Soldering staff at small electronics benches breathe flux smoke, and the ceiling extraction doesn't reach it.
We want a bench soldering fume extractor: a box behind the work that draws in the smoke, filters it and returns the air to the room.

1. Volume: 8,000 a year. Aim for a build cost of €50, with the share of tooling but without the power adapter.
2. Size and mass: at most 300 mm deep, 240 mm wide and 125 mm high when closed, and 2.5 kg without the adapter.
3. Suction: capture smoke from a joint 100 mm in front of the box. Move at least 20 m³/h with a new filter, with adjustable suction.
4. Light: show the user where to solder.
5. Filter: the 140 x 140 x 23 mm cassette format; grips may stand up to 12 mm above it. Particles to class E10 of EN 1822, and a stage for gases. Unfiltered air must not get round it.
6. Filter change: no tools, and a push of at most 15 N to open. The access stays open by itself. No finger can reach moving parts, and a filter put in upside down must be noticed. The user is told when a change is due.
7. Load: a 4 kg soldering station, 130 x 180 mm, stands on top. The surface may sag 2 mm.
8. Noise: at most 65 dB(A) at half a metre, at full suction.
9. Supply and link: our 24 V DC, 1 A adapter with a 5.5 x 2.1 mm barrel plug. The station starts the extractor over RS232 through a 6P6C modular socket.
10. Static: the benches are protected areas to IEC 61340-5-1, so the housing must not hold a charge.

# The design

**What 20 m³/h can do at 100 mm**

The box stands on the bench, so it draws from roughly a quarter sphere. At 100 mm that surface is π x 0.1² = 0.031 m², and 20 m³/h crosses it at about 0.18 m/s. That is gentle, so the intake must sit low and face the joint, and the light must mark the right spot. It also falls short of the 0.25 to 0.5 m/s that handbooks ask in still air, and the slots lie about 28 mm behind the nose: 0.25 m/s at 128 mm takes about 46 m³/h.

I aim the lamp 30° down from 61 mm above the bench. Its axis lands 106 mm ahead of the lamp, which is 93 mm ahead of the nose. The same sloping wall holds 32 intake slots, each under 5 mm wide, about 2,000 mm² in all.

**Filter above the blower**

A stock radial blower measures 97 x 95 x 33 mm. Lying flat beside the 140 mm filter it needs 140 + 95 + 6 mm of walls = 241 mm, over the width limit before any partition. In line it adds 97 mm to a box that is already 270 mm long. Stacked, the filter lies at 63 to 86 mm and the blower at 10 to 43 mm, and the top ends at 107 mm.

The blower sits on the clean side. Ahead of the filter, rosin would coat its wheel, and every leak would blow smoke outwards.

**One moulding between smoke and clean air**

Smoke rises behind the nose, runs back under the lid and goes down through the filter. The deck holds the filter seat, the well under it and the blower's inlet in one piece. Outside the cassette, only two foams can then let unfiltered air into the blower: the filter gasket and the inlet ring. Both are 6 mm thick, squeezed to 4.05 mm. A bulkhead closes the front of the base, and a foam strip on the deck keeps side air out of the lid.

The pleats give the particle medium about 0.10 m² in a 135 mm square, over five times the flat area. Under them lies 7 mm of bonded carbon. A loose 3 mm mat on top takes coarse rosin and can be changed alone.

With the filter out, moulded bars over the inlet leave gaps under 6 mm. Two pull tabs stand 10 mm above the cassette. Upside down it stands on them, and the lid won't shut.

**A lid that carries the station**

I design for 50 N against the station's 40 N. A flat 3 mm ABS roof, 206 mm square and held at its edges, would sag about 3.5 mm if all 40 N came on its centre, the worst case. Lengthwise ribs every 40 mm, at least 8 mm deep, make it about six times stiffer along its length, and a cross beam runs behind the keys. The lid's rim stands on the base's rim, so the load bypasses hinge and latch.

The same ribs reach down to press the filter frame into its gasket. The foam needs 3 kPa, so the frame takes about 7 N and the lid strip about 2 N. Over the levers of 94 and 225 mm from the hinge, the latch holds about 4 N.

**Hinge and latch without screws**

Bought hinges and a catch would add parts and screws to every unit, so the cost aim decides for moulded ones. Two stainless steel pins each pass through an outer ear, the lid's knuckle and an inner ear. At 105° a heel on the knuckle meets the rear wall, and the lid stays open by its weight. I estimate 30 N at the heel, about 15 N a pin.

The latch is a blade of the lid itself, 21.5 mm high and about 1.8 mm thick on average. Three teeth about 36 mm from its root hook 2.5 mm under the floor of a finger scoop in the cowl. With ABS at 2,200 MPa, bending it clear takes about 4 N, and friction adds to that. A gusset stops it at 4.5 mm, where the strain is 3 x 2 x 4.5 / (2 x 36²) = 1%.

**Keys that stay behind when the lid lifts**

Keys in the lid would need a cable across the hinge. I put them on a console under the lid, and conical holes in the lid drop over them. One key sets the suction. The other switches the light and glows to show the filter's state, which the controller judges from the blower's speed signal. The key and light boards lie in the smoke, so each gets a cover, with sealant where its wires pass.

**Noise, static and power**

The blower stands on three rubber mounts. It discharges into a closed duct lined with 5 mm open-cell foam, then through 14 rear slots of about 1,450 mm². At 20 m³/h the air leaves at 3.8 m/s, a dynamic pressure of only about 9 Pa against the blower's 490 Pa.

The housing is static-dissipative ABS on conductive feet. The blower takes 13 W and the light 24 V x 0.06 A = 1.4 W, inside a 20 W rating.

**Moulds for 8,000 a year**

A folded steel shell of 1 mm has about 0.22 m² of sheet and weighs 1.7 kg, two thirds of the allowance before deck, blower and filter. It would also need separate bosses, ducts and seats. I mould nine pieces in ABS, and the lens and light key in PC.

Housing walls are about 3 mm and ribs 1.7 mm, to limit sink marks. The base's cavity leaves downward, the lid's upward and the cowl's forward, so their faces taper those ways. Slides form the hinge bores, the rear openings, the latch slot and the cowl's screw holes. The pins are turned, and foams, fleeces and mat are die cut. Blower, filter media, switches, screws, feet, rubber mounts and grommet are bought.

**Order of assembly**

1. Feet, duct foam, control board and blower go into the base.
2. Lens, light board and cover are screwed to the cowl, which slides on and is screwed from below.
3. The front cable's grommet goes into the bulkhead. The deck follows with its foams.
4. The console comes complete with keys and board.
5. Filter and mat drop in. The lid goes on open, and the two pins are pressed home.

**Check against the brief**

1. Cost: not costed; parts, assembly and the moulds' share must be added up against €50 before release. The stock blower and the moulded hinge, latch and ducts serve it.
2. Size: met, 269.5 x 212 x 111 mm over the ears and the taller key. Mass: met, at a specified 2.0 kg; I estimate the pieces at only about 1.3 kg, which leaves the box light on its feet.
3. Flow: to be tested. Capture: missed by the sum at 20 m³/h, so the blower's curve must show about 46 m³/h through the filter, or about 28 m³/h with the slots moved forward to the nose. Suction is adjustable with its own key.
4. Light: its axis meets the bench 93 mm ahead of the nose; the lit patch is to be tested.
5. Filter format: met, with 0.5 mm a side in the seat and tabs of 10 mm. The particle medium is bought to E10, with carbon for gases. Leakage is to be tested; latch play leaves the gasket's front edge squeezed by about 29%.
6. Filter change: no tools, lid stays at 105°, guard gaps under 6 mm, and an inverted filter blocks the lid: met. The opening push is to be tested. I expect well under 15 N, and the weak spot is the other way: a stray finger in the scoop can release the lid, so the blade must be stiffened within the 15 N. The filter signal is to be tested.
7. Load: the footprint fits lengthwise behind the keys. Sag is to be worked out with the creep of ABS under a lasting load, and tested.
8. Noise: to be tested.
9. Supply and sockets: met, 20 W against 24 W, with both sockets at the rear. Starting over RS232 is to be tested.
10. Static: to be tested on the finished housing. The lens and light key are plain PC, which can hold a charge: they need a dissipative coating, and the feet a conductive glue.

Two more trade-offs remain. The lamp cover, the console and the grommet rely on hand-applied sealant, and taking the lid off needs pliers on the pins.

design.py (build123d, millimetres) builds the pieces and their assembly, and ends with product, the parts list, where each made piece names the folder of its shop programs. Its other words: bodies: what moves as one, the first standing still; joins: how the copies of a body hold; joints: a tree, each at 0 in the pose drawn; after: joints that move first; holds_by: the pair that keeps a setting, or hand, or load; flexible: thin and springy; stops: copies that meet at the end of a range; order: each copy with the way it comes from, and how far; show: about six seconds of the product at work; comes_out: pulls right out; along: threaded on before the wire is fixed; limbs: a latch, tab or flap that bends as part of its piece; carries: the load of its use; yearly: how many are made in a year; spec: the ratings, loads, sizes and flows of such a product; turn: leaves its place by turning; harnesses: wires and cables with their ends, holds and runs, cut to length. Part 1 of 2:

FILE: design.py
"""Bench soldering fume extractor. X runs from the hinge to the nose; the housing pieces share the product's origin."""
from functools import cache
from math import cos, radians, sin, sqrt, tan

from build123d import *


# Housing
LENGTH, HALF, HEIGHT = 269.5, 106, 111
UNDER, RIM, LID_EDGE, TOP = 1.5, 40.2, 41, 107  # heights over the bench
REAR, BILGE = 14.5, 5
WALL, REAR_WALL, RIB, GAP, DRAFT = 3, 3.5, 1.7, 0.3, 1
SLOPE = tan(radians(DRAFT))
LEAN = 12.5  # of both seams and the crease
BASE_SEAM, LID_SEAM, CREASE = 202.3, 217.3, 237.8  # where their planes meet the bench
SHOULDER = [(-12, 5), (35, 7), (82, 11), (129, 17.5), (176, 28), (223, 39.5)]  # station and radius of the lid's shoulder
LID_CORNER, LID_GAP, LAP, LAP_Z, LEDGE_END = 19, 0.8, 4, 58, 206.5
RECESS_X, RECESS_LONG, RECESS_TOP = 101.5, 132, 12
RECESS_DEEP = 1.5
CHEEKS = [(0, 0, 40), (10, 12, 30), (20, 30, 16)]  # ahead of the crease: run, draw-in and shoulder radius
BROW = [(262.5, 87), (266.5, 84), (268.7, 80), (LENGTH, 73), (268.4, 61), (265.3, 50), (260, 38.5), (251.5, 24.5), (240.3, 7.5)]

# Hinge
HINGE = Vector(10, LID_EDGE)
EAR_R, EAR_EDGE, GUSSET_Z, KNUCKLE_Z, PIN_D, BORE_CHAMFER = 10, 0.8, 22.7, 61, 6, 0.5
EAR_Y, HUB_R, KNUCKLE_WALL, CHEEK, END_PLAY, OPEN = 94, 7.2, 2.2, 4.2, 0.5, 105
NOTCH_R, KNUCKLE_END = EAR_R + 0.6, EAR_Y - END_PLAY
INNER_CHEEK, BRACE_X, LEADER_Y = KNUCKLE_END - 3 * CHEEK, 30, 20
FORK_Y = INNER_CHEEK - END_PLAY - CHEEK / 2  # an inner ear carries the pin's tip
PIN_L, KNURL_L, KNURL_D, JOURNAL_D, JOURNAL_PLAY, PIN_CHAMFER = 40, 10, PIN_D + 0.04, 4.8, 0.2, 0.4

# Latch: a finger in the cowl's scoop presses the lid's spring blade back, and lifts the lid
SCOOP_X, SCOOP_W, SCOOP_DEEP, SCOOP_WALL = 233.2, 28, 17, 2.5
BLADE_X, BLADE_Y, BLADE_Z, BLADE_T, BLADE_ROOT = 231, (-15, 36), (81, 102.5), 2, 24
CATCH, LATCH_PLAY, LATCH_STROKE, LATCH_SWING, TEETH_Y = 2.5, 0.3, 4.5, 6.5, (-4, 0, 4)
HOOK_Z = TOP - SCOOP_DEEP - SCOOP_WALL - LATCH_PLAY

# Screws, feet, grommet and board covers
PILOT, BOSS_D, CLEAR = 2.3, 6.2, 3.2  # ST2.9
SMALL_PILOT, SMALL_BOSS_D, SMALL_CLEAR = 1.8, 4.8, 2.4  # ST2.2
FLOOR = UNDER + WALL
FOOT_D, FOOT_H, FEET = 16, 2.5, [(x, y) for x in (27, 191) for y in (-78, 78)]
SPRUE_AT, SPRUE_D, DIMPLE_D, DIMPLE = (104, 0), 5, 14, 1
TONGUE_X, TONGUE_Z, TONGUE_T = 216, 32, 1.5
COWL_RISE, COWL_BOSS, COWL_SCREWS = 0.5, 16.5, [(211, y) for y in (-80, 0, 80)]
GROMMET_HOLE, GROMMET_BORE, GROMMET_D, GROMMET_LIP, PANEL_T = 8, 5, 12, 1.8, 1.5  # grommet 8 x 5
WASHER_T, COVER_T, COVER_SEAT, HEAD_ROOM = 0.8, 1.6, 2.4, 5.4

# Intake and work light
MOUTH_W, MOUTH_Z = 140, (15, 70)
LAMP_AT, AIM = (257, 0, 61), 30  # the mouth's back wall looks down by AIM
INTAKE_Z, INTAKE_H, INTAKE_W, INTAKE_PITCH, INTAKE_N = (26, 42.5), 14, 5, 8, 16
WINDOW_W, WINDOW_H, LAMP_DEEP, LENS_T, LENS_NIP = 72, 11, 6.5, 2, 0.2
LIGHT_BOARD, LIGHT_DROP, LIGHT_HOLES = (82, 18), 3.5, [(-31, 2), (31, 2)]
LAMP_BOX, COVER_DROP, LAMP_LEAD_V, LAMP_LEAD_D = (108, 24, 13), 2.7, -6, 2.6

# Blower and exhaust: a stock frame 97 x 95 x 33, hung by its 4.5 holes on pull-through rubber fan mounts
BLOWER_AT, BLOWER_H, INLET_D, WHEEL_D = Vector(122, 25, 10), 33, 66, 76
SCROLL = [(190, 41), (135, 41.5), (90, 43), (45, 46), (0, 49), (-45, 51.5), (-90, 54)]  # angle and radius
OUTLET_X, LUG_T, LUG_HOLE, MOUNT_D, MOUNT_COLLAR = -46, 4, 4.5, 8, 2
BLOWER_LUGS = [Vector(r, 0).rotate(Axis.Z, a) for a, r in ((45, 54), (135, 50), (-45, 59))]
LEAD_AT = Vector(0, -54, 8)
DUCT_Y, DUCT_W, DUCT_X, DUCT_INLET = 21, 102, (21.5, 75.5), 49
EXHAUST_Z, EXHAUST_H, EXHAUST_W, EXHAUST_PITCH, EXHAUST_N = 20, 22, 5, 7, 14
SILENCER_T, PAD_H = 5, 31

# Deck and filter, standard cassette 140 x 140 x 23
FILTER, FILTER_H, FILTER_X, FILTER_Z, FRAME_T, FRAME_BAR = 140, 23, 104, 63, 2, 3
MEDIA, FLEECE_T, CARBON_T, PLEAT_H, PLEATS, PREFILTER_T = 135.2, 0.5, 7, 10, 45, 3
LEAD_IN, TAB_W, TAB_H = 1.2, 24, 10
DECK_X, DECK_Z, DECK_PARTING, DECK_WALL = (REAR + REAR_WALL + 0.4, 188), (34, 75), 47, 2.5
DECK_SCREWS, DECK_SEAT = [(x, y) for x in (52, 168) for y in (-88, 88)], 14
SEAL_T, FITTED_T, SEAL_W = 6, 4.05, 6  # foam is drawn free and squeezed by a third
WELL_Z, LEDGE_Z = BLOWER_AT.Z + BLOWER_H + FITTED_T, FILTER_Z - FITTED_T
THROAT_R, GUARD_BAR, GUARD_H, GUARD_PITCH = INLET_D / 2 + 1, 2.2, 7, 7.8  # slots under 6 keep fingers off the wheel
GUIDE_X, GUIDE_Y, STRIP_W, BEAM_X, BEAM_H = (27.5, 182), 77.5, 10, 189, 12  # the lid's air guide, its seal and its cross beam
STRIP_BACK = 2.5  # the seal's rear run lies back, so that the swinging guide lands on its top
BULKHEAD_T, CABLE_Y = 2, -57
BULKHEAD_X = DECK_X[1] - (DECK_PARTING - DECK_Z[0]) * SLOPE - BULKHEAD_T / 2
CABLE_AT = Vector(BULKHEAD_X + (BULKHEAD_T - PANEL_T) / 2, CABLE_Y, DECK_Z[0])

# Control board
PCB_T, PCB_R, MAIN_BOARD, MAIN_AT = 1.6, 2, (100, 46), Vector(69, -57, 13)
MAIN_HOLES = [(x, y) for x in (-26, 45) for y in (-18, 18)]
JACK_Y, JACK_Z, PORT_Y, PORT_Z, PORT_OUT = -11, 6.5, 10, 7, 3  # barrel 5.5 x 2.1 and modular 6P6C, over the board

# Keys
KEY_X, SPEED_DOME, LIGHT_DOME = (214.7, 229.7), (9.2, HEIGHT - TOP), (8, 2.6)  # domes: across and high, over the lid
KEY_Y, KEY_CONE, KEY_TRAVEL, PLUNGER_D, SWITCH_H = -47, 20, 0.25, 3.5, 10
KEY_GAP, KEY_PLAY, KEY_STROKE, FLANGE_W, BUFFER_D, BUFFER_T, LED_Y, LED_ROOM = 1.1, 0.5, 1.2, 16, 4, 3, 4.5, 1.3
CONSOLE_X, CONSOLE_Z, CONSOLE_W, CONSOLE_T = (198, 247), (87, 102), 34, 2
CONSOLE_FOOT, CONSOLE_EARS = (181.5, KEY_Y), [(KEY_Y + y, 92) for y in (-23, 23)]
CONSOLE_FLOAT, CONSOLE_COVER_H, KEY_LEAD_D = 1, 4, 3.8
KEY_BOARD, KEY_HOLES, KEY_AT = (43, 27), [(-17.7, 0), (17.7, 0)], Vector(sum(KEY_X) / 2, KEY_Y, 93)
KEY_FLANGE = CONSOLE_Z[1] - CONSOLE_T - KEY_PLAY - TOP  # a key's origin lies in the lid's top face
KEY_FOOT = KEY_FLANGE - 1.5
KEY_LEAD = Vector(KEY_AT.X, KEY_Y - (CONSOLE_W - CONSOLE_T) / 2, CONSOLE_Z[0] + KEY_LEAD_D / 2)

# Board covers: size, screws, and the height of the board's back over the rim
LAMP_COVER = LAMP_BOX, [(x, y - LIGHT_DROP + COVER_DROP) for x, y in LIGHT_HOLES], WALL - LAMP_DEEP - PCB_T
CONSOLE_COVER = ((CONSOLE_X[1] - CONSOLE_X[0], CONSOLE_W, CONSOLE_COVER_H), [(KEY_AT.X + x - sum(CONSOLE_X) / 2, y) for x, y in KEY_HOLES],
                 KEY_AT.Z - PCB_T - CONSOLE_Z[0])

UP = (Align.CENTER, Align.CENTER, Align.MIN)
FAR = 300


def leaning(origin, angle=LEAN):
    """A plane across the product that looks forward and down."""
    return Plane(origin, x_dir=(0, 1, 0), z_dir=(cos(radians(angle)), 0, -sin(radians(angle))))


LAMP = leaning(LAMP_AT, AIM)
LIGHT_AT = LAMP.location * Pos(0, -LIGHT_DROP, -LAMP_DEEP - PCB_T)
LAMP_COVER_AT = LAMP.location * Pos(0, -COVER_DROP, -WALL)
LAMP_LEAD = Vector((COVER_T - LAMP_BOX[0]) / 2, LAMP_LEAD_V, -LAMP_LEAD_D / 2)


def seam(station, z):
    """(x, z) on a leaning seam."""
    return station + z * tan(radians(LEAN)), z


def rear(z, inset=0):
    """(x, z) on the drafted rear wall."""
    return REAR + inset + abs(z - RIM) * SLOPE, z


def side(z, inset=0):
    """(y, z) on the drafted side wall."""
    return HALF - inset - abs(z - RIM) * SLOPE, z


def on_ear(angle, r=EAR_R):
    return HINGE + Vector(r, 0).rotate(Axis.Z, angle)


def cowl_under(x):
    return UNDER + COWL_RISE * (x - BASE_SEAM) / (CREASE - BASE_SEAM)


def both_sides(shape):
    return [shape, shape.mirror(Plane.XZ)]


def outline(points, radius=0):
    with BuildSketch() as sketch:
        Polygon(*points, align=None)
        if radius:
            fillet(sketch.vertices(), radius)
    return sketch.sketch


def prism(plane, sketch, depth, taper=0):
    with BuildPart() as part:
        with BuildSketch(plane):
            add(sketch)
        extrude(amount=depth, taper=taper)
    return part.part


def across(sketch, y0=-FAR, y1=FAR):
    """A side outline (x, z), drawn out across the product."""
    return prism(Plane.XZ.offset(-y1), sketch, y1 - y0)


def along(points, x0=-10, x1=FAR, taper=0):
    """An end outline (y, z), drawn out along the product."""
    return prism(Plane.YZ.offset(x0), outline(points), x1 - x0, taper)


def ahead(plane):
    """All that lies in front of the plane."""
    return Solid.make_box(2 * FAR, 2 * FAR, FAR, Plane(plane.location * Pos(-FAR, -FAR)))


def pad(plane, w, h, r, depth, draft=DRAFT):
    """A rounded block that is w x h on the plane and narrows away from it."""
    less = abs(depth) * tan(radians(draft))
    with BuildPart() as part:
        for at, d in ((0, 0), (depth, less)):
            with BuildSketch(plane.offset(at)):
                RectangleRounded(w - 2 * d, h - 2 * d, r - d) if r else Rectangle(w - 2 * d, h - 2 * d)
        loft(ruled=True)
    return part.part


def eased(block, radius, end):
    """The block with its bottom (0) or top (-1) edges rounded."""
    return block.fillet(radius, block.edges().group_by(Axis.Z)[end])


def pegs(places, d, tip, root, plane=Plane.XY, draft=DRAFT / 2):
    """Drafted bosses or cored holes, d across at the tip."""
    long = abs(tip - root)
    with BuildPart() as part:
        with Locations([plane.location * Pos(x, y, root) * Rot(X=0 if tip > root else 180) for x, y, *_ in places]):
            Cone(d / 2 + long * tan(radians(draft)), d / 2, long, align=UP)
    return part.part


def disc(r):
    """A circle about the hinge."""
    with BuildSketch() as sketch:
        with Locations(HINGE):
            Circle(r)
    return sketch.sketch


def section(station, half, z0, z1, r, bilge=0):
    """A leaning section of the lid or, with a bilge radius, of the cowl."""
    k = 1 / cos(radians(LEAN))
    low, knee, high = [(half - abs(z - RIM) * SLOPE, z * k) for z in (z0, RIM, z1)]
    with BuildSketch(leaning((station, 0, 0))) as sketch:
        with BuildLine():
            if bilge:
                ThreePointArc(low, knee, high)
            else:
                low = (half + (RIM - z0) * SLOPE, z0 * k)
                Line(low, high)
            mirror(about=Plane.YZ)
            for y, v in (low, high):
                Line((-y, v), (y, v))
        make_face()
        fillet(sketch.vertices().group_by(Axis.Y)[-1], r)
        if bilge:
            fillet(sketch.vertices().group_by(Axis.Y)[0], bilge)
    return sketch.sketch


# ---------------------------------------------------------------- base
def trough(inset, narrow=0):
    z0, z1 = UNDER + inset, KNUCKLE_Z
    y0, y1 = [HALF - inset - narrow + (z - RIM) * SLOPE for z in (z0, z1)]
    return prism(Plane.YZ.offset(-10), outline([(-y0, z0), (y0, z0), (y1, z1), (-y1, z1)], max(BILGE - inset, 1)), FAR)


@cache
def tub(inset):
    """The base's form, or the room in it, with the grip recess in each side."""
    with BuildSketch() as recess:
        with Locations((RECESS_X, 0)):
            Trapezoid(RECESS_LONG + inset, RECESS_TOP + inset / 2, 66, align=(Align.CENTER, Align.MIN))
        fillet(recess.vertices().group_by(Axis.Y)[-1], 5 + inset / 2)
    with BuildPart() as part:
        add(trough(inset))
        add(ahead(leaning((rear(0, inset * REAR_WALL / WALL)[0], 0, 0), -DRAFT)), mode=Mode.INTERSECT)
        bevelled = prism(Plane.XZ.offset(side(RECESS_TOP, inset + RECESS_DEEP)[0]), recess.sketch, 2 * RECESS_DEEP, -45)
        add(both_sides(across(recess.sketch, -FAR, 0) + bevelled - trough(inset, RECESS_DEEP)), mode=Mode.SUBTRACT)
    return part.part


def ear_slot():
    """Cores an ear out from below."""
    r, front = EAR_R - DECK_WALL, rear(0, WALL)[0]
    with BuildSketch() as profile:
        add(disc(r))
        Polygon((HINGE.X - r - 1, 0), (front, 0), on_ear(0, r), on_ear(180, r), align=None)
    y0, y1 = EAR_Y + CHEEK, HALF - WALL - 0.7
    return across(profile.sketch) & along([(y0 - 0.5, 0), (y1 + 0.25, 0), (y1 - 0.25, 50), (y0, 50)])


def hub_notch():
    """Room in the rear wall for the lid's cheeks."""
    y0, y1 = INNER_CHEEK - END_PLAY + 0.05, EAR_Y - 0.15
    return across(disc(HUB_R + 0.4)) & along([(y0 + 0.15, 30), (y1 - 0.15, 30), (y1, 42), (y0, 42)])


def tongue_outline():
    """The tongue lies on the cowl's floor and closes the seam."""
    x0 = seam(BASE_SEAM - 1, FLOOR)[0]
    return outline([(x0, cowl_under(x0) + WALL), (TONGUE_X, cowl_under(TONGUE_X) + WALL), (TONGUE_X + 1, TONGUE_Z), seam(BASE_SEAM - 1, TONGUE_Z)])


def base_outline():
    x, z = seam(BASE_SEAM - GAP, FLOOR)
    return outline([(0, 0), (x, 0), (x, z), seam(BASE_SEAM - GAP, RIM), (0, RIM)])


def rear_openings():
    """Exhaust slots, power inlet and data port."""
    wall = lambda y, z: Plane((REAR - 1, y, z), x_dir=(0, 1, 0), z_dir=(1, 0, 0))
    deep, board = REAR_WALL + 1.7, MAIN_AT.Z + PCB_T
    slots = [wall(DUCT_Y + (i - (EXHAUST_N - 1) / 2) * EXHAUST_PITCH, EXHAUST_Z) for i in range(EXHAUST_N)]
    return [*[pad(at, EXHAUST_W, EXHAUST_H, 1.5, deep) for at in slots],
            pad(wall(MAIN_AT.Y + JACK_Y, board + JACK_Z), 13, 14.4, 2, deep),
            pad(wall(MAIN_AT.Y + PORT_Y, board + PORT_Z), 14.6, 16.4, 1, deep)]


def grommet_seat():
    """A hole in a thinned panel, half in the bulkhead and half in the deck."""
    at = Plane.YZ.shift_origin((0, CABLE_AT.Y, CABLE_AT.Z)).offset(CABLE_AT.X)
    return [pegs([(0, 0)], GROMMET_HOLE, -2, 2, at), pegs([(0, 0)], GROMMET_D + 2, -PANEL_T / 2, -3, at)]


def pin_bore():
    """A lead-in, the knurl's seat, a shoulder that stops the pin flush, and the journal's bore."""
    seat, r, end = PIN_D / 2, (JOURNAL_D + JOURNAL_PLAY) / 2, FORK_Y - CHEEK
    mouth = seat + 2 * BORE_CHAMFER
    with BuildPart() as bore:
        with BuildSketch():
            Polygon((0, end), (r, end), (r, HALF - KNURL_L), (seat, HALF - KNURL_L), (seat, HALF - BORE_CHAMFER), (mouth, HALF + BORE_CHAMFER), (mouth, FAR), (0, FAR), align=None)
        revolve(axis=Axis.Y)
    return Pos(HINGE.X, 0, HINGE.Y) * bore.part


def duct_walls():
    """Close round the blower's outlet and reach up to the deck."""
    x0, x1, high, end = REAR + 2, DUCT_X[1] + RIB + 1, WELL_Z - GAP - FLOOR, DUCT_W - DUCT_INLET + RIB / 2
    with BuildPart() as walls:
        for way in (-1, 1):
            add(pad(Plane(((x0 + x1) / 2, DUCT_Y + way * (DUCT_W + RIB) / 2, FLOOR)), x1 - x0, RIB, 0, high, DRAFT / 2))
        add(pad(Plane((DUCT_X[1] + 1, DUCT_Y + (DUCT_W + RIB - end) / 2, FLOOR)), RIB, end, 0, high, DRAFT / 2))
        add(across(outline([(0, DECK_Z[0] - GAP), (DUCT_X[0] - GAP, DECK_Z[0] - GAP), (DUCT_X[0], WELL_Z), (0, WELL_Z)])), mode=Mode.SUBTRACT)
    return walls.part


def mount_pockets():
    """Room under the floor for the heads of the fan mounts."""
    places, top = [BLOWER_AT + p for p in BLOWER_LUGS], BLOWER_AT.Z - MOUNT_COLLAR
    return [pegs(places, MOUNT_D + 1, top - PANEL_T, 0, draft=2 * DRAFT), pegs(places, LUG_HOLE, top, top - 2 * PANEL_T)]


@cache
def make_base():
    with BuildSketch() as ear:
        add(disc(EAR_R))
        Polygon(on_ear(227), rear(GUSSET_Z - 0.9, 1), rear(RIM, 1), HINGE, align=None)
    corner = HINGE.X + EAR_R + 0.1
    board_posts = [MAIN_AT + p for p in MAIN_HOLES]
    blower_posts = [BLOWER_AT + p for p in BLOWER_LUGS]
    with BuildPart() as base:
        add(tub(0) - tub(WALL))
        add(across(base_outline()), mode=Mode.INTERSECT)
        # hinge ears, flush with the sides, each on a cored corner post
        post = pad(Plane((corner - 10, EAR_Y + 9.9, RIM)), 20, 20, 0, UNDER - RIM, -DRAFT / 2) & tub(1)
        cheek = along([(EAR_Y + 0.3, 20), (EAR_Y, RIM), (EAR_Y + 0.3, 55), (FAR, 55), (FAR, 20)])
        add(both_sides(post))
        lug = across(ear.sketch) & cheek & trough(0)
        add(both_sides(lug.fillet(EAR_EDGE, lug.faces().sort_by(Axis.Y)[-1].edges().sort_by(Axis.X)[:2])))
        # inner ears
        for z in (GUSSET_Z - 3, KNUCKLE_Z):
            add(both_sides(across(ear.sketch) & pad(Plane((0, FORK_Y, RIM)), 2 * (REAR + REAR_WALL - 0.2), CHEEK, 0, z - RIM, 0.6)))
        add(both_sides(ear_slot()) + both_sides(pin_bore()) + both_sides(hub_notch()), mode=Mode.SUBTRACT)
        # tongue and bosses for the cowl
        root = outline([seam(BASE_SEAM - 3, 0), seam(BASE_SEAM - GAP, 0), seam(BASE_SEAM - GAP, TONGUE_Z), seam(BASE_SEAM - 3, TONGUE_Z)])
        add((across(root) & trough(1)) + (across(tongue_outline()) & trough(WALL - 0.1, GAP + 0.2)) - trough(WALL + TONGUE_T, GAP))
        add(pegs(COWL_SCREWS, BOSS_D, COWL_BOSS, FLOOR + 1))
        for x, y in COWL_SCREWS:
            web = pad(Plane(((BULKHEAD_X + x) / 2, y, FLOOR - 1)), x - BULKHEAD_X, RIB, 0, 9)
            add(web - across(outline([(BASE_SEAM - 1, 0), (FAR, 0), (FAR, FLOOR + 1), (BASE_SEAM - 1, FLOOR + 1)])))
        add(pegs(COWL_SCREWS, PILOT, FLOOR, COWL_BOSS + 1), mode=Mode.SUBTRACT)
        # bulkhead between smoke and clean air, and the exhaust duct's walls
        add(pad(Plane((BULKHEAD_X, 0, DECK_Z[0])), BULKHEAD_T, FAR, 0, UNDER - DECK_Z[0], -DRAFT / 2) & tub(1))
        add(grommet_seat(), mode=Mode.SUBTRACT)
        add(duct_walls())
        # bosses for deck, board and blower
        for places, d, top in ((DECK_SCREWS, 7, DECK_SEAT), (board_posts, BOSS_D, MAIN_AT.Z)):
            add(pegs(places, d, top, FLOOR))
            add(pegs(places, PILOT - 0.1, FLOOR - 0.5, top), mode=Mode.SUBTRACT)
        add(pegs(blower_posts, MOUNT_D + 6, BLOWER_AT.Z - MOUNT_COLLAR, FLOOR, draft=2 * DRAFT))
        # a dimple takes the sprue's stub
        add(pegs([SPRUE_AT], DIMPLE_D + 2, FLOOR + DIMPLE / 2, FLOOR, draft=60))
        add(pegs([SPRUE_AT], DIMPLE_D, UNDER + DIMPLE, 0, draft=30) - pegs([SPRUE_AT], SPRUE_D, UNDER, FLOOR, draft=5), mode=Mode.SUBTRACT)
        add(rear_openings() + mount_pockets(), mode=Mode.SUBTRACT)
        add(pegs(FEET, FOOT_D + 0.4, FOOT_H, 0, draft=10), mode=Mode.SUBTRACT)
    return base.part


# ---------------------------------------------------------------- lid
@cache
def hood(inset):
    """The lid's form, or the room under it."""
    with BuildPart() as part:
        loft([section(x, HALF - inset, DECK_Z[0], TOP - inset, r - inset) for x, r in SHOULDER])
        split(bisect_by=leaning((REAR + inset * REAR_WALL / WALL, 0, RIM), DRAFT))
        if not inset:
            fillet(part.faces().sort_by(Axis.X)[0].edges().sort_by(Axis.Z)[1:], 1.5)
    return part.part


def lid_outline(grow=0):
    with BuildSketch() as sketch:
        z = LID_EDGE - grow
        Polygon((-FAR, z), seam(LID_SEAM + grow, z), seam(LID_SEAM + grow, FAR), (-FAR, FAR), align=None)
        fillet(sketch.vertices().group_by(Axis.Y)[0].sort_by(Axis.X)[-1], LID_CORNER + grow)
    return sketch.sketch


def guide_outline(width, reach, back=0):
    """The line round the filter along which the lid closes on the deck."""
    x0, x1, w = GUIDE_X[0] - back, GUIDE_X[1], width / 2
    half = [(x0 - w, GUIDE_Y + w), (x1 - w, GUIDE_Y + w), (x1 - w, reach), (x1 + w, reach), (x1 + w, GUIDE_Y - w), (x0 + w, GUIDE_Y - w)]
    return outline(half + [(x, -y) for x, y in reversed(half)])


def knuckle_room(wall):
    r, apex = EAR_R - wall, KNUCKLE_Z - 1.9 * wall
    with BuildSketch() as profile:
        add(disc(r))
        Polygon((HINGE.X - r - 0.3, 30), (BRACE_X, 30), (BRACE_X, LID_EDGE), rear(LID_EDGE), (REAR - 0.2, apex), (REAR - 1.2, apex), on_ear(138, r), on_ear(180, r), align=None)
        Polygon(rear(LID_EDGE), (BRACE_X, LID_EDGE), (REAR - 0.2, apex), align=None, mode=Mode.SUBTRACT)
    return profile.sketch


def knuckle_pockets():
    """Core the knuckle out from below, and slot it for the inner ears. Its middle is as thick as the rear wall, and leads the melt there."""
    room = knuckle_room(KNUCKLE_WALL)
    slot = room + disc(NOTCH_R) + outline([(-2, 30), (HINGE.X, 30), on_ear(90, NOTCH_R), (-2, HINGE.Y + NOTCH_R)])
    cores = [(knuckle_room(REAR_WALL), 0, 2 * LEADER_Y + 2)]
    for way in (-1, 1):
        cores += [(room, way * (LEADER_Y + FORK_Y) / 2, FORK_Y - LEADER_Y), (slot, way * FORK_Y, CHEEK + 2 * END_PLAY), (room, way * (KNUCKLE_END - 1.5 * CHEEK), CHEEK)]
    return [across(sketch) & pad(Plane((0, y, 30)), FAR, wide + 0.2, 0, KNUCKLE_Z, 0.6) for sketch, y, wide in cores]


def blade_slot():
    """Frees the latch blade from the lid's top."""
    (y0, y1), z0, z1 = BLADE_Y, BLADE_Z[1], TOP - WALL + 0.1
    at = Plane((BLADE_X - BLADE_T, (y0 + y1 - 1) / 2, (z0 + z1) / 2), x_dir=(0, 1, 0), z_dir=(1, 0, 0))
    return pad(at, y1 - y0 + 1, z1 - z0, 0, 45, -0.6)


def latch():
    """A spring blade whose square teeth hook under the cowl's scoop. One gusset backs its root, the other ends its stroke."""
    y0, y1, top, tip = BLADE_Y[0], BLADE_Y[1] + BLADE_ROOT, TOP - WALL + 0.5, SCOOP_X + CATCH
    tooth = outline([(BLADE_X, BLADE_Z[0]), (BLADE_X + 0.5, BLADE_Z[0]), (tip - 0.1, HOOK_Z - 0.8), (tip, HOOK_Z - 0.05), (BLADE_X, HOOK_Z)])
    with BuildPart() as blade:
        add(pad(Plane((BLADE_X, (y0 + y1) / 2, top)), BLADE_T, y1 - y0, 0, BLADE_Z[0] - top, DRAFT / 2))
        for y in TEETH_Y:
            add(across(tooth) & pad(Plane((BLADE_X, y, HOOK_Z + 1)), 20, BLADE_T + 0.3, 0, -10))
        for x, y, z in ((BLADE_X, BLADE_Y[1] + RIB, BLADE_Z[0] + 1), (BLADE_X - BLADE_T / 2 - LATCH_STROKE, 0, HOOK_Z)):
            gusset = outline([(x - 22, top), (x - 3, z), (x - 0.2, z), (x, top)])
            add(across(gusset) & pad(Plane((x, y, TOP)), 50, RIB, 0, -30, DRAFT / 2))
    return blade.part


def key_holes():
    return [pegs([(x, KEY_Y)], d + 2 * KEY_GAP, TOP, TOP - WALL - 0.5, draft=KEY_CONE) for x, (d, _) in zip(KEY_X, (SPEED_DOME, LIGHT_DOME))]


@cache
def make_lid():
    with BuildSketch() as knuckle:
        add(disc(EAR_R))
        Polygon(HINGE, rear(LID_EDGE, 1), rear(KNUCKLE_Z + 1.1, 1), on_ear(138), align=None)
        Polygon((HINGE.X, 20), (30, 20), (30, KNUCKLE_Z), rear(KNUCKLE_Z, 1), rear(LID_EDGE, 1), HINGE, align=None, mode=Mode.SUBTRACT)
        with Locations(Pos(HINGE) * Rot(Z=DRAFT - OPEN) * Pos(REAR - HINGE.X, 0)):  # the heel that stops the open lid
            Rectangle(EAR_R, 3 * EAR_R, align=(Align.MIN, Align.CENTER), mode=Mode.SUBTRACT)
        add(disc(HUB_R))
    ceiling, frame, end = TOP - WALL, FILTER_Z + FILTER_H, KNUCKLE_END
    x0, x1 = FILTER_X - FILTER / 2, FILTER_X + FILTER / 2
    with BuildPart() as ribs:
        for y in (-60, -20, 20, 60):
            add(pad(Plane(((GUIDE_X[0] + BEAM_X) / 2, y, ceiling + 0.5)), BEAM_X - GUIDE_X[0], RIB, 0, frame - ceiling - 0.5, DRAFT / 2))
        add(across(outline([(x0 + 6, frame - 1), (x1 - 4, frame - 1), (x1 - 18, ceiling - 8), (x0 + 20, ceiling - 8)])), mode=Mode.SUBTRACT)
        add(pad(Plane((BEAM_X, 0, TOP)), RIB + 0.1, FAR, 0, -WALL - BEAM_H, DRAFT / 2))
        brace = outline([(REAR, LID_EDGE), (BRACE_X - 4, LID_EDGE + 0.5), (BRACE_X - 0.6, LID_EDGE + 6), (BRACE_X, TOP), (REAR, TOP)])
        add(both_sides(across(brace) & pad(Plane((0, KNUCKLE_END - CHEEK / 2, TOP)), FAR, 2.2, 0, RIM - TOP, DRAFT / 2)))  # backs the knuckle
        for z, width in ((DECK_Z[1] + FITTED_T, RIB - 0.5), (TOP, RIB + 0.1)):
            with BuildSketch(Plane.XY.offset(z)):
                add(guide_outline(width, HALF))
        loft(ruled=True)
        add(hood(WALL / 2), mode=Mode.INTERSECT)
    with BuildPart() as lid:
        add(hood(0) & across(lid_outline()))
        add(both_sides(along([side(RIM, 4), side(RIM, 1.2), side(LID_EDGE, 1.1), side(LID_EDGE, 4)], HINGE.X + EAR_R + 1, LEDGE_END)))  # stands on the base's rim
        add(hood(WALL), mode=Mode.SUBTRACT)
        add(hood((WALL - GAP) / 2) & ahead(leaning((LID_SEAM - LAP - 1, 0, 0))), mode=Mode.SUBTRACT)  # laps the cowl
        add([ribs.part, latch()])
        add(both_sides(across(disc(NOTCH_R), end, FAR)), mode=Mode.SUBTRACT)
        ends = [(end - 0.2, 30), (end - 0.05, LID_EDGE), (end - 0.4, 65)]
        add(across(knuckle.sketch) & along(ends + [(-y, z) for y, z in reversed(ends)]))
        add(knuckle_pockets(), mode=Mode.SUBTRACT)
        add(both_sides(pin_bore()) + [blade_slot()] + key_holes(), mode=Mode.SUBTRACT)
    return lid.part


# ---------------------------------------------------------------- cowl
def mouth(grow, back):
    """The intake recess."""
    at = Plane((LENGTH + 1, 0, sum(MOUTH_Z) / 2), x_dir=(0, 1, 0), z_dir=(1, 0, 0))
    return pad(at, MOUTH_W + 2 * grow, MOUTH_Z[1] - MOUTH_Z[0] + 2 * grow, 10 + grow, -50, 2 * DRAFT) & ahead(LAMP.offset(-back))


@cache
def snout(inset):
    """The cowl's form, or the room in it: a band, a crease, and rounded cheeks that run out in the brow."""
    half, top, crease = HALF - 0.7 - inset, TOP - 1.4 - inset, CREASE - inset / 2
    brow = [(x - 1.1 * inset, z - 0.3 * inset * (z > 75)) for x, z in BROW]
    with BuildSketch() as profile:
        with BuildLine():
            Spline(*brow)
            Polyline(brow[0], (brow[0][0] - 2.5, HEIGHT), (0, HEIGHT), (0, 0), (CREASE + 0.4 - 1.1 * inset, 0), brow[-1])
        make_face()
    with BuildPart() as part:
        cheeks = [section(crease + run, half - less, UNDER + COWL_RISE + inset + run, top - less, r - inset, BILGE - inset) for run, less, r in CHEEKS]
        loft([section(BASE_SEAM - inset / 10, HALF - inset, UNDER + inset, TOP + 1 - 1.5 * inset, 36 - inset, BILGE - inset), cheeks[0]])
        loft(cheeks)
        add(across(profile.sketch), mode=Mode.INTERSECT)
    return part.part


def cowl_openings():
    """Intake slots and the lamp's window."""
    behind = lambda y, z: Plane((LID_SEAM, y, z), x_dir=(0, 1, 0), z_dir=(1, 0, 0))
    wall = ahead(LAMP.offset(-LAMP_DEEP - 1)) - ahead(LAMP)
    slots = [pad(behind((i - (INTAKE_N - 1) / 2) * INTAKE_PITCH, z), INTAKE_W + 0.3, INTAKE_H, 2, 40, 0.6) for i in range(INTAKE_N) for z in INTAKE_Z]
    return [hole & wall for hole in (*slots, pad(behind(0, LAMP_AT[2]), WINDOW_W + 0.8, WINDOW_H + 0.8, 2, 50, 0.6))]


def scoop(grow):
    """Lets a fingertip under the lid's front edge and onto the latch blade; its floor is the latch's keeper."""
    at = Plane((SCOOP_X, 0, TOP), x_dir=(0, 1, 0), z_dir=(1, 0, 0))
    return pad(at, SCOOP_W + 2 * grow, 2 * (SCOOP_DEEP + grow), 7 + grow, 40, -DRAFT)


def countersinks():
    return [pegs([(x, y)], CLEAR, FLOOR + 0.5, 0) + pegs([(x, y)], 2.9, cowl_under(x) + 1.93, 0, draft=45) for x, y in COWL_SCREWS]


@cache
def make_cowl():
    lap = (WALL + GAP) / 2
    with BuildPart() as lip:  # goes under the lid's edge
        loft([section(x, HALF - lap - d, DECK_Z[0], TOP - lap - d, 38.3 - lap) for x, d in ((LID_SEAM - LAP, 0.1), (LID_SEAM + 2 * LID_GAP, 0))])
        add(across(outline([(LID_SEAM, LAP_Z + 3), (FAR, LAP_Z - 15), (FAR, HEIGHT), (LID_SEAM, HEIGHT)])), mode=Mode.INTERSECT)
    with BuildPart() as cowl:
        add(snout(0))
        split(bisect_by=Plane.YZ.offset(seam(BASE_SEAM, FLOOR)[0]))
        add(across(lid_outline(LID_GAP)) - lip.part, mode=Mode.SUBTRACT)
        add(snout(WALL) - mouth(WALL, WALL), mode=Mode.SUBTRACT)
        add((scoop(SCOOP_WALL) & snout(WALL / 2)) - ahead(Plane.XY.offset(TOP - WALL - GAP)))
        add([mouth(0, 0), scoop(0)], mode=Mode.SUBTRACT)
        # collar for the light board, bosses for the console
        collar = pad(Plane((LENGTH, 0, LAMP_AT[2]), x_dir=(0, 1, 0), z_dir=(1, 0, 0)), WINDOW_W + 4.2, WINDOW_H + 4.2, 3.5, -30, 0.6)
        add((collar & ahead(LAMP.offset(-LAMP_DEEP))) - ahead(LAMP.offset(-1)))
        add(pegs(CONSOLE_EARS, BOSS_D, CONSOLE_X[1], LENGTH, Plane.YZ) & snout(WALL / 2))
        add(pegs(CONSOLE_EARS, PILOT - 0.1, CONSOLE_X[1] + 12, CONSOLE_X[1], Plane.YZ), mode=Mode.SUBTRACT)
        add(cowl_openings() + countersinks(), mode=Mode.SUBTRACT)
    return cowl.part


def make_hinge_pin():
    """Its tip stands a knurl's length past the inner ear, open from below, where pliers press it back out."""
    c = PIN_CHAMFER
    with BuildPart() as pin:
        with BuildSketch(Plane.XZ):
            Polygon((0, 0), (KNURL_D / 2 - c, 0), (KNURL_D / 2, c), (KNURL_D / 2, KNURL_L - c), (KNURL_D / 2 - c / 4, KNURL_L), (JOURNAL_D / 2, KNURL_L),
                    (JOURNAL_D / 2, PIN_L - 2 * c), (JOURNAL_D / 2 - c, PIN_L), (0, PIN_L), align=None)
        revolve(axis=Axis.Z)
    return pin.part


# ---------------------------------------------------------------- deck
def deck_outline(inset, z, draft):
    d = inset + (z - DECK_PARTING) * tan(radians(draft))
    x0, x1, y = DECK_X[0] + d, DECK_X[1] - d, side(DECK_PARTING, WALL + GAP)[0] - d
    notch_x, notch_y = BRACE_X + 0.5 + d, KNUCKLE_END - CHEEK - d
    half = [(x1, y), (notch_x, y), (notch_x, notch_y), (x0, notch_y)]
    return Plane.XY.offset(z) * outline(half + [(x, -y) for x, y in reversed(half)], 1)


def deck_wells(grow):
    """Filter seat, suction well and screw wells."""
    seat, well = FILTER + 1 + 2 * grow, FILTER - 2 * SEAL_W - 1 + 2 * grow
    return [pad(Plane((FILTER_X, 0, LEDGE_Z - grow)), seat, seat, 2 + grow, 30, -DRAFT),
            eased(pad(Plane((FILTER_X, 0, WELL_Z + DECK_WALL - grow)), well, well, 3 + grow, 30, -DRAFT), 1, 0),
            pegs(DECK_SCREWS, 8 + 1.6 * grow, DECK_SEAT + DECK_WALL - grow, DECK_Z[1] + 1, draft=DRAFT)]


def deck_room(inset):
    with BuildPart() as room:
        loft([deck_outline(inset, z, DRAFT) for z in (DECK_SEAT - 1, DECK_Z[1] - inset)])
        add(deck_wells(inset), mode=Mode.SUBTRACT)
    return room.part


@cache
def make_deck():
    with BuildPart() as deck:
        for z, draft in zip(DECK_Z, (-DRAFT, DRAFT)):
            loft([deck_outline(0, DECK_PARTING, 0), deck_outline(0, z, draft)])
        add(deck_wells(DECK_WALL)[-1] - ahead(Plane.XY.offset(DECK_PARTING)))
        add([deck_room(DECK_WALL), *deck_wells(0)], mode=Mode.SUBTRACT)
        add(pad(Plane((FILTER_X, 0, DECK_Z[1] - 2 * LEAD_IN)), FILTER + 1, FILTER + 1, 2, 3 * LEAD_IN, -32), mode=Mode.SUBTRACT)  # leads the filter in
        add(pegs(DECK_SCREWS, CLEAR, DECK_SEAT + 3, DECK_SEAT - 1), mode=Mode.SUBTRACT)
        add(grommet_seat(), mode=Mode.SUBTRACT)
        add(pegs([CONSOLE_FOOT], BOSS_D, CONSOLE_Z[0], DECK_Z[1]))
        add(pegs([CONSOLE_FOOT], PILOT - 0.1, DECK_Z[1], CONSOLE_Z[0]), mode=Mode.SUBTRACT)
        # blower inlet with its finger guard
        add(pegs([BLOWER_AT], 2 * THROAT_R, WELL_Z - 1, WELL_Z + GUARD_H, draft=DRAFT), mode=Mode.SUBTRACT)
        for angle, bars, pitch in ((0, 8, GUARD_PITCH), (90, 3, 2 * GUARD_PITCH)):
            for at in [(i - (bars - 1) / 2) * pitch for i in range(bars)]:
                place = Pos(BLOWER_AT.X, BLOWER_AT.Y, WELL_Z) * Rot(Z=angle) * Pos(X=at)
                add(pad(Plane(place), GUARD_BAR, 2 * sqrt((THROAT_R + 4) ** 2 - at ** 2), 0, GUARD_H, 0.6))
    return deck.part


# ---------------------------------------------------------------- foams
def make_seat_gasket():
    with BuildPart() as gasket:
        with BuildSketch():
            RectangleRounded(FILTER, FILTER, 3)
            RectangleRounded(FILTER - 2 * SEAL_W, FILTER - 2 * SEAL_W, 3, mode=Mode.SUBTRACT)
        extrude(amount=SEAL_T)
    return gasket.part


def make_inlet_seal():
    with BuildPart() as ring:
        with BuildSketch():
            Circle(SCROLL[0][1])
            Circle(THROAT_R, mode=Mode.SUBTRACT)
        extrude(amount=SEAL_T)
    return ring.part


def make_lid_seal():
    with BuildPart() as seal:
        with BuildSketch() as strip:
            add(guide_outline(STRIP_W, side(DECK_Z[1], WALL + GAP)[0], STRIP_BACK))
            fillet(strip.vertices(), 1)
        extrude(amount=SEAL_T)
    return seal.part


def sheet(size, thick, radius=2, holes=(), hole_d=0):
    with BuildPart() as part:
        with BuildSketch():
            RectangleRounded(*size, radius)
            if holes:
                with Locations(*holes):
                    Circle(hole_d / 2, mode=Mode.SUBTRACT)
        extrude(amount=thick)
    return part.part


def make_silencer_mat():
    return sheet((DUCT_X[1] - DUCT_X[0], DUCT_W - 1), SILENCER_T)


def make_silencer_pad():
    return sheet((DUCT_X[1] - DUCT_X[0], PAD_H), SILENCER_T)


# ---------------------------------------------------------------- filter
def make_filter_frame():
    with BuildPart() as frame:
        add(pad(Plane.XY.offset(FILTER_H), FILTER, FILTER, 3, -FILTER_H, 0.6))
        chamfer(frame.edges().group_by(Axis.Z)[0], LEAD_IN)
        # pull tabs; upside down the cassette stands on them and the lid won't shut
        add(both_sides(pad(Plane((0, (FILTER - FRAME_T) / 2 - 0.1, FILTER_H)), TAB_W, FRAME_T - 0.2, 0.7, TAB_H, 0.6)))
        add(pad(Plane.XY.offset(FRAME_T), MEDIA, MEDIA, 1, FILTER_H, -0.6), mode=Mode.SUBTRACT)
        pitch = (FILTER - 2 * SEAL_W + FRAME_BAR) / 4
        with BuildSketch():
            with GridLocations(pitch, pitch, 4, 4):
                RectangleRounded(pitch - FRAME_BAR, pitch - FRAME_BAR, 2)
        extrude(amount=FRAME_T, mode=Mode.SUBTRACT)
    return frame.part


def make_filter_fleece():
    return sheet((MEDIA, MEDIA), FLEECE_T, 1)


def make_prefilter_mat():
    """Lies loose on the pleats inside the frame's rim, takes rosin and dust, and is changed by itself."""
    return sheet((MEDIA, MEDIA), PREFILTER_T, 1)


def make_carbon_layer():
    return sheet((MEDIA, MEDIA), CARBON_T, 1)


def make_pleat_pack():
    folds = [(MEDIA * (i / PLEATS - 1) / 2, (PLEAT_H - 2) * (i % 2)) for i in range(2 * PLEATS + 1)]
    with BuildPart() as pack:
        add(across(outline(folds + [(x, z + 2) for x, z in reversed(folds)])))
        add(sheet((MEDIA, MEDIA), PLEAT_H, 1), mode=Mode.INTERSECT)
        with BuildSketch():  # sealed edge band
            RectangleRounded(MEDIA + 0.1, MEDIA + 0.1, 1)
            Rectangle(MEDIA - 2, MEDIA - 2, mode=Mode.SUBTRACT)
        extrude(amount=PLEAT_H)
    return pack.part


# ---------------------------------------------------------------- keys and light
def key_shank(dome):
    return dome[0] + 2 * WALL * tan(radians(KEY_CONE))


def console_box(inset):
    (x0, x1), (z0, z1) = CONSOLE_X, CONSOLE_Z
    box = pad(Plane(((x0 + x1) / 2, KEY_Y, z0)), x1 - x0 - 2 * inset, CONSOLE_W - 2 * inset, 3 - inset, z1 - z0 - inset, 0.6)
    return eased(box, 2.7 - inset, -1)


def console_slots():
    """Screw slots in the ears, open below: the cowl places the console lengthwise, and the deck sets its height."""
    with BuildPart() as slots:
        with BuildSketch(Plane.YZ.offset(CONSOLE_X[1] - CONSOLE_T / 2)):
            with Locations(*[(y, z + CONSOLE_FLOAT) for y, z in CONSOLE_EARS]):
                Circle(CLEAR / 2)
                Polygon((-CLEAR / 2, 0), (-CLEAR / 2 - 0.1, -7), (CLEAR / 2 + 0.1, -7), (CLEAR / 2, 0), align=None)
        extrude(amount=CONSOLE_T, both=True)
    return slots.part


def key_lead_notch():
    return pad(Plane((KEY_LEAD.X, KEY_LEAD.Y, CONSOLE_Z[0])), KEY_LEAD_D + 0.2, 2 * CONSOLE_T, 0, KEY_LEAD_D, 3)


def lamp_lead_notch():
    return pad(Plane((LAMP_LEAD.X, LAMP_LEAD.Y, 0)), LAMP_LEAD_D + 0.2, 2 * COVER_T, 0, -LAMP_LEAD_D, 3)


def make_console():
    (x0, x1), (z0, z1) = CONSOLE_X, CONSOLE_Z
    posts = [KEY_AT + p for p in KEY_HOLES]
    with BuildPart() as console:
        add(console_box(0))
        add(pad(Plane((x1 - CONSOLE_T / 2, KEY_Y, z0)), CONSOLE_T + 0.1, CONSOLE_W + 21, 0, 11, 0.6))
        add(pad(Plane(((x0 + CONSOLE_FOOT[0]) / 2, KEY_Y, z0)), x0 - CONSOLE_FOOT[0] + 10, 18, 3, WALL))
        add([console_box(CONSOLE_T), key_lead_notch()], mode=Mode.SUBTRACT)
        add(pegs(posts, SMALL_BOSS_D, KEY_AT.Z, z1 - CONSOLE_T))
        add(pegs(posts, SMALL_PILOT - 0.1, z1 - CONSOLE_T, KEY_AT.Z), mode=Mode.SUBTRACT)
        add(pegs([CONSOLE_FOOT], CLEAR + 2 * CONSOLE_FLOAT, z0, z0 + WALL + 1), mode=Mode.SUBTRACT)
        for way in (-1, 1):  # ribs that keep the keys from turning
            add(pad(Plane((KEY_AT.X, KEY_Y + way * (FLANGE_W / 2 + GAP + 0.6), z1 - CONSOLE_T)), 28, 1.2, 0, -2.8))
        for x, dome in zip(KEY_X, (SPEED_DOME, LIGHT_DOME)):
            add(pegs([(x, KEY_Y)], key_shank(dome) + 2 * GAP, z1 - CONSOLE_T, z1), mode=Mode.SUBTRACT)
        add(console_slots(), mode=Mode.SUBTRACT)
    return console.part


def tray(size, inset):
    """A cover's form under its rim, or the room in it."""
    w, h, deep = size
    return eased(pad(Plane.XY, w - 2 * inset, h - 2 * inset, 3 - inset, inset - deep), 2.2 - inset, 0)


def head_wells(size, screws, board):
    return pegs(screws, HEAD_ROOM, board - COVER_SEAT, -size[2], draft=DRAFT)


def cover(size, screws, board):
    """Keeps the smoke off a board and its plug. The board's own screws hold it, by two posts that bear on the board's back."""
    with BuildPart() as part:
        add(tray(size, 0))
        add(tray(size, COVER_T), mode=Mode.SUBTRACT)
        add(pegs(screws, HEAD_ROOM + 2 * COVER_T, board, COVER_T - size[2], draft=DRAFT))
        add([head_wells(size, screws, board), pegs(screws, SMALL_CLEAR, board - COVER_SEAT, board)], mode=Mode.SUBTRACT)
    return part.part


def make_console_cover():
    return cover(*CONSOLE_COVER)


def make_lamp_cover():
    with BuildPart() as part:
        add(cover(*LAMP_COVER))
        add(lamp_lead_notch(), mode=Mode.SUBTRACT)
    return part.part


def key_hollow(dome):
    """Cores a key out and ends in a socket with room for the buffer to bulge."""
    r, room, socket = key_shank(dome) / 2, BUFFER_D / 2 + GAP, KEY_AT.Z + SWITCH_H + BUFFER_T - TOP
    with BuildPart() as hollow:
        with BuildSketch(Plane.XZ):
            Polygon((0, KEY_FOOT), (r - 1.5, KEY_FOOT), (r - 1.7, -WALL - 0.5), (room + 0.1, socket - 1.5), (room, socket), (0, socket), align=None)
        revolve(axis=Axis.Z)
    return hollow.part


def key(dome, rake):
    (d, high), r = dome, key_shank(dome) / 2
    with BuildPart() as cap:
        for f in (1, 0.85, 0.65, 0.4, 0.15):
            with BuildSketch(Plane((-rake * (1 - f * f), 0, high * (1 - f ** 2.4)))):
                Circle(f * d / 2)
        loft()
        with BuildSketch(Plane.XZ):
            Polygon((0, KEY_FLANGE), (r + 0.1, KEY_FLANGE), (r, -WALL), (d / 2, 0), (0, 0), align=None)
        revolve(axis=Axis.Z)
        # a flange under the console, and two legs that stop on the board
        add(pad(Plane.XY.offset(KEY_FOOT), 2 * r + 2, FLANGE_W, 1, KEY_FLANGE - KEY_FOOT))
        add(both_sides(pad(Plane((0, FLANGE_W / 2 - 1.1, KEY_FOOT)), 3, 1.5, 0, KEY_AT.Z + KEY_STROKE - TOP - KEY_FOOT)))
        add(key_hollow(dome), mode=Mode.SUBTRACT)
    return cap.part


def make_speed_key():
    with BuildPart() as cap:
        add(key(SPEED_DOME, 0.9))
        for x in (-2.4, -0.7):  # grip notches
            add(both_sides(pad(Plane((x, 4.2, 0.6)), 1.1, 4, 0.5, 4, -2)), mode=Mode.SUBTRACT)
    return cap.part


def make_light_key():
    """A light pipe: two stubs stand over the filter lamps, and the shank's wall leads their light into the frosted dome."""
    with BuildPart() as cap:
        add(key(LIGHT_DOME, 0))
        add(both_sides(pad(Plane((0, LED_Y + 0.6, KEY_FOOT)), 2.6, 2.8, 0, KEY_AT.Z + LED_ROOM + KEY_STROKE - TOP - KEY_FOOT)))
    return cap.part


def make_key_buffer():
    """Passes the finger's push to the switch, and gives until the key's legs land."""
    with BuildPart() as buffer:
        Cylinder(BUFFER_D / 2, BUFFER_T, align=UP)
    return buffer.part


def make_lens():
    posts = [(x, y - LIGHT_DROP) for x, y in LIGHT_HOLES]
    with BuildPart() as lens:
        add(pad(Plane.XY, WINDOW_W + 6, WINDOW_H + 6, 3, LENS_T, 2))
        add(pad(Plane((0, -0.2, 0)), WINDOW_W - 0.4, WINDOW_H + 0.8, 2, -0.8, 5))
        add(pegs(posts, SMALL_BOSS_D, LENS_NIP - LAMP_DEEP, 0))  # short of the board, so that the screws clamp the cowl
        add(pegs(posts, SMALL_PILOT + 0.05, -0.2, -LAMP_DEEP), mode=Mode.SUBTRACT)  # wider in PC
    return lens.part


def make_control_board():
    port_pegs = [(7.9 - PORT_OUT - MAIN_BOARD[0] / 2, PORT_Y + y) for y in (-5.08, 5.08)]
    return sheet(MAIN_BOARD, PCB_T, PCB_R, MAIN_HOLES + port_pegs, CLEAR)


def make_key_board():
    return sheet(KEY_BOARD, PCB_T, PCB_R, KEY_HOLES, SMALL_CLEAR)


def make_light_board():
    return sheet(LIGHT_BOARD, PCB_T, PCB_R, LIGHT_HOLES, SMALL_CLEAR)


# ---------------------------------------------------------------- bought parts
def scroll(inset):
    points = [Vector(r - inset, 0).rotate(Axis.Z, a) for a, r in SCROLL]
    with BuildSketch() as sketch:
        with BuildLine():
            Spline(*points, tangents=[Vector(0, -1).rotate(Axis.Z, a) for a, _ in SCROLL])
            Polyline(points[-1], (OUTLET_X - inset, points[-1].Y), (OUTLET_X - inset, points[0].Y - 1.2 * inset), points[0])
        make_face()
    return sketch.sketch


def make_blower_housing():
    with BuildPart() as housing:
        add(prism(Plane.XY, scroll(0), BLOWER_H))
        with BuildSketch():
            for at in BLOWER_LUGS:
                SlotCenterPoint(at * 0.9, at, 2 * LUG_HOLE)
            with Locations(*BLOWER_LUGS):
                Circle(LUG_HOLE / 2, mode=Mode.SUBTRACT)
        extrude(amount=LUG_T)
        add(prism(Plane.XY.offset(1.5), scroll(1.5), BLOWER_H - 3), mode=Mode.SUBTRACT)
        with Locations((0, 0, BLOWER_H)):
            Cylinder(INLET_D / 2, 6, mode=Mode.SUBTRACT)
        Cylinder(17, 19, align=UP)  # stator and bearing tube
        with Locations((0, 0, 3)):
            Cylinder(2.03, 20, align=UP, mode=Mode.SUBTRACT)
    return housing.part


def make_blower_wheel():
    r = WHEEL_D / 2
    with BuildPart() as wheel:
        with BuildSketch(Plane.XZ):
            Polygon((0, 3), (2, 3), (2, 20), (18, 20), (18, 3), (r, 3), (r, 4.5), (20.5, 4.5), (20.5, 20), (17, 23), (0, 23), align=None)
            Polygon((r - 2, 28), (r, 28), (r, 30), (r - 2, 30), align=None)
        revolve(axis=Axis.Z)
        with BuildSketch(mode=Mode.PRIVATE) as blade:
            with BuildLine():
                ThreePointArc((r - 7, 0), (r - 3.5, 0.2), (r - 0.5, -2.5))
                ThreePointArc((r - 7, 0), (r - 3.8, -0.6), (r - 0.5, -2.5))
            make_face()
        with BuildSketch(Plane.XY.offset(4.5)):
            with PolarLocations(0, 31):
                add(blade.sketch)
        extrude(amount=24.5)
    return wheel.part

def make_fan_mount():
    """Head, collar and barb on one neck; the tail that pulls it through is cut short."""
    neck, r, lug = LUG_HOLE / 2, MOUNT_D / 2, MOUNT_COLLAR + LUG_T
    with BuildPart() as mount:
        with BuildSketch(Plane.XZ):
            Polygon((0, -2 * PANEL_T), (r, -2 * PANEL_T), (r, -PANEL_T), (neck, -PANEL_T), (neck, 0), (neck + 1, 0), (neck + 1, MOUNT_COLLAR), (neck, MOUNT_COLLAR),
                    (neck, lug), (neck + 0.8, lug), (1.2, lug + 5), (1.2, lug + 8), (0, lug + 8), align=None)
        revolve(axis=Axis.Z)
    return mount.part


def make_grommet():
    with BuildPart() as grommet:
        with Locations((0, 0, (PANEL_T + GROMMET_LIP) / 2), (0, 0, -(PANEL_T + GROMMET_LIP) / 2)):
            Cylinder(GROMMET_D / 2, GROMMET_LIP)
        fillet(grommet.edges(), 0.4 * GROMMET_LIP)
        Cylinder(GROMMET_HOLE / 2, PANEL_T)
        Hole(GROMMET_BORE / 2)
        Box(GROMMET_D, 0.1, GROMMET_D, align=(Align.MAX, Align.CENTER, Align.CENTER), mode=Mode.SUBTRACT)  # slit, to go over the finished harness
    return grommet.part


def make_washer():
    with BuildPart() as washer:
        Cylinder(4.5, WASHER_T, align=UP)
        Hole(CLEAR / 2)
    return washer.part


def make_screw(d, long, countersunk=False):
    r = d / 2
    head = [(r, -0.58 * d), (0.95 * d, -0.13 * d), (0.95 * d, 0), (0, 0)] if countersunk else [(r, 0), (0.95 * d, 0), (0.95 * d, 0.48 * d), (0.62 * d, 0.83 * d), (0, 0.83 * d)]
    with BuildPart() as screw:
        with BuildSketch(Plane.XZ):
            Polygon((0, -long), (0.1 * d, -long), (r, 0.8 * d - long), *head, align=None)
        revolve(axis=Axis.Z)
        with BuildSketch(Plane.XY.offset(head[-1][1])):
            Rectangle(d, d / 5)
            Rectangle(d / 5, d)
        extrude(amount=-0.4 * d, mode=Mode.SUBTRACT)
    return screw.part


def make_foot():
    with BuildPart() as foot:
        Cone(0.42 * FOOT_D, FOOT_D / 2, FOOT_H, align=(Align.CENTER, Align.CENTER, Align.MAX))
    return foot.part


def make_switch_body():
    with BuildPart() as body:
        Box(6, 6, 3.5, align=UP)
        with Locations((0, 0, 2.7 - KEY_TRAVEL)):
            Cylinder(PLUNGER_D / 2 + 0.1, 2, align=UP, mode=Mode.SUBTRACT)
        with GridLocations(7.4, 4.5, 2, 2):  # solder legs
            Box(1.6, 0.7, 0.3, align=UP)
    return body.part


def make_switch_plunger():
    with BuildPart() as plunger:
        with Locations((0, 0, 2.7)):
            Cylinder(PLUNGER_D / 2, SWITCH_H - 2.7, align=UP)
        chamfer(plunger.edges().sort_by(Axis.Z)[-1], 0.15)
    return plunger.part


if __name__ == "__main__":
    screw, small_screw, cowl_screw = make_screw(2.9, 9.5), make_screw(2.2, 9.5), make_screw(2.9, 13, True)
    pin, foot, fleece, silencer_pad, silencer_mat = make_hinge_pin(), make_foot(), make_filter_fleece(), make_silencer_pad(), make_silencer_mat()
    mount, switch, plunger, buffer = make_fan_mount(), make_switch_body(), make_switch_plunger(), make_key_buffer()
    media_z, duct_x = FILTER_Z + FRAME_T, sum(DUCT_X) / 2
    assembly = Compound(children=[
        Location() * make_base(),  # Base-1
        Location() * make_lid(),  # Lid-1
        Location() * make_cowl(),  # Cowl-1
        Location() * make_deck(),  # Deck-1
        Location() * make_console(),  # Console-1
        Pos(sum(CONSOLE_X) / 2, KEY_Y, CONSOLE_Z[0]) * make_console_cover(),  # Console cover-1
        LAMP_COVER_AT * make_lamp_cover(),  # Lamp cover-1
        *[Pos(HINGE.X, way * HALF, HINGE.Y) * Rot(X=way * 90) * pin for way in (-1, 1)],  # Hinge pin
        Pos(KEY_X[0], KEY_Y, TOP) * make_speed_key(),  # Speed key-1
        Pos(KEY_X[1], KEY_Y, TOP) * make_light_key(),  # Light key-1
        *[Pos(x, KEY_Y, KEY_AT.Z) * switch for x in KEY_X],  # Switch body
        *[Pos(x, KEY_Y, KEY_AT.Z) * plunger for x in KEY_X],  # Switch plunger
        *[Pos(x, KEY_Y, KEY_AT.Z + SWITCH_H) * buffer for x in KEY_X],  # Key buffer
        Pos(KEY_AT) * Pos(Z=-PCB_T) * make_key_board(),  # Key board-1
        Pos(MAIN_AT) * make_control_board(),  # Control board-1
        LIGHT_AT * make_light_board(),  # Light board-1
        LAMP.location * make_lens(),  # Lens-1
        Pos(BLOWER_AT) * make_blower_housing(),  # Blower housing-1
        Pos(BLOWER_AT) * make_blower_wheel(),  # Blower wheel-1
        *[Pos(BLOWER_AT + p) * Pos(Z=-MOUNT_COLLAR) * mount for p in BLOWER_LUGS],  # Blower grommet
        Pos(FILTER_X, 0, FILTER_Z) * make_filter_frame(),  # Filter frame-1
        *[Pos(FILTER_X, 0, media_z + z) * fleece for z in (0, FLEECE_T + CARBON_T)],  # Filter fleece
        Pos(FILTER_X, 0, media_z + FLEECE_T) * make_carbon_layer(),  # Carbon filter layer-1
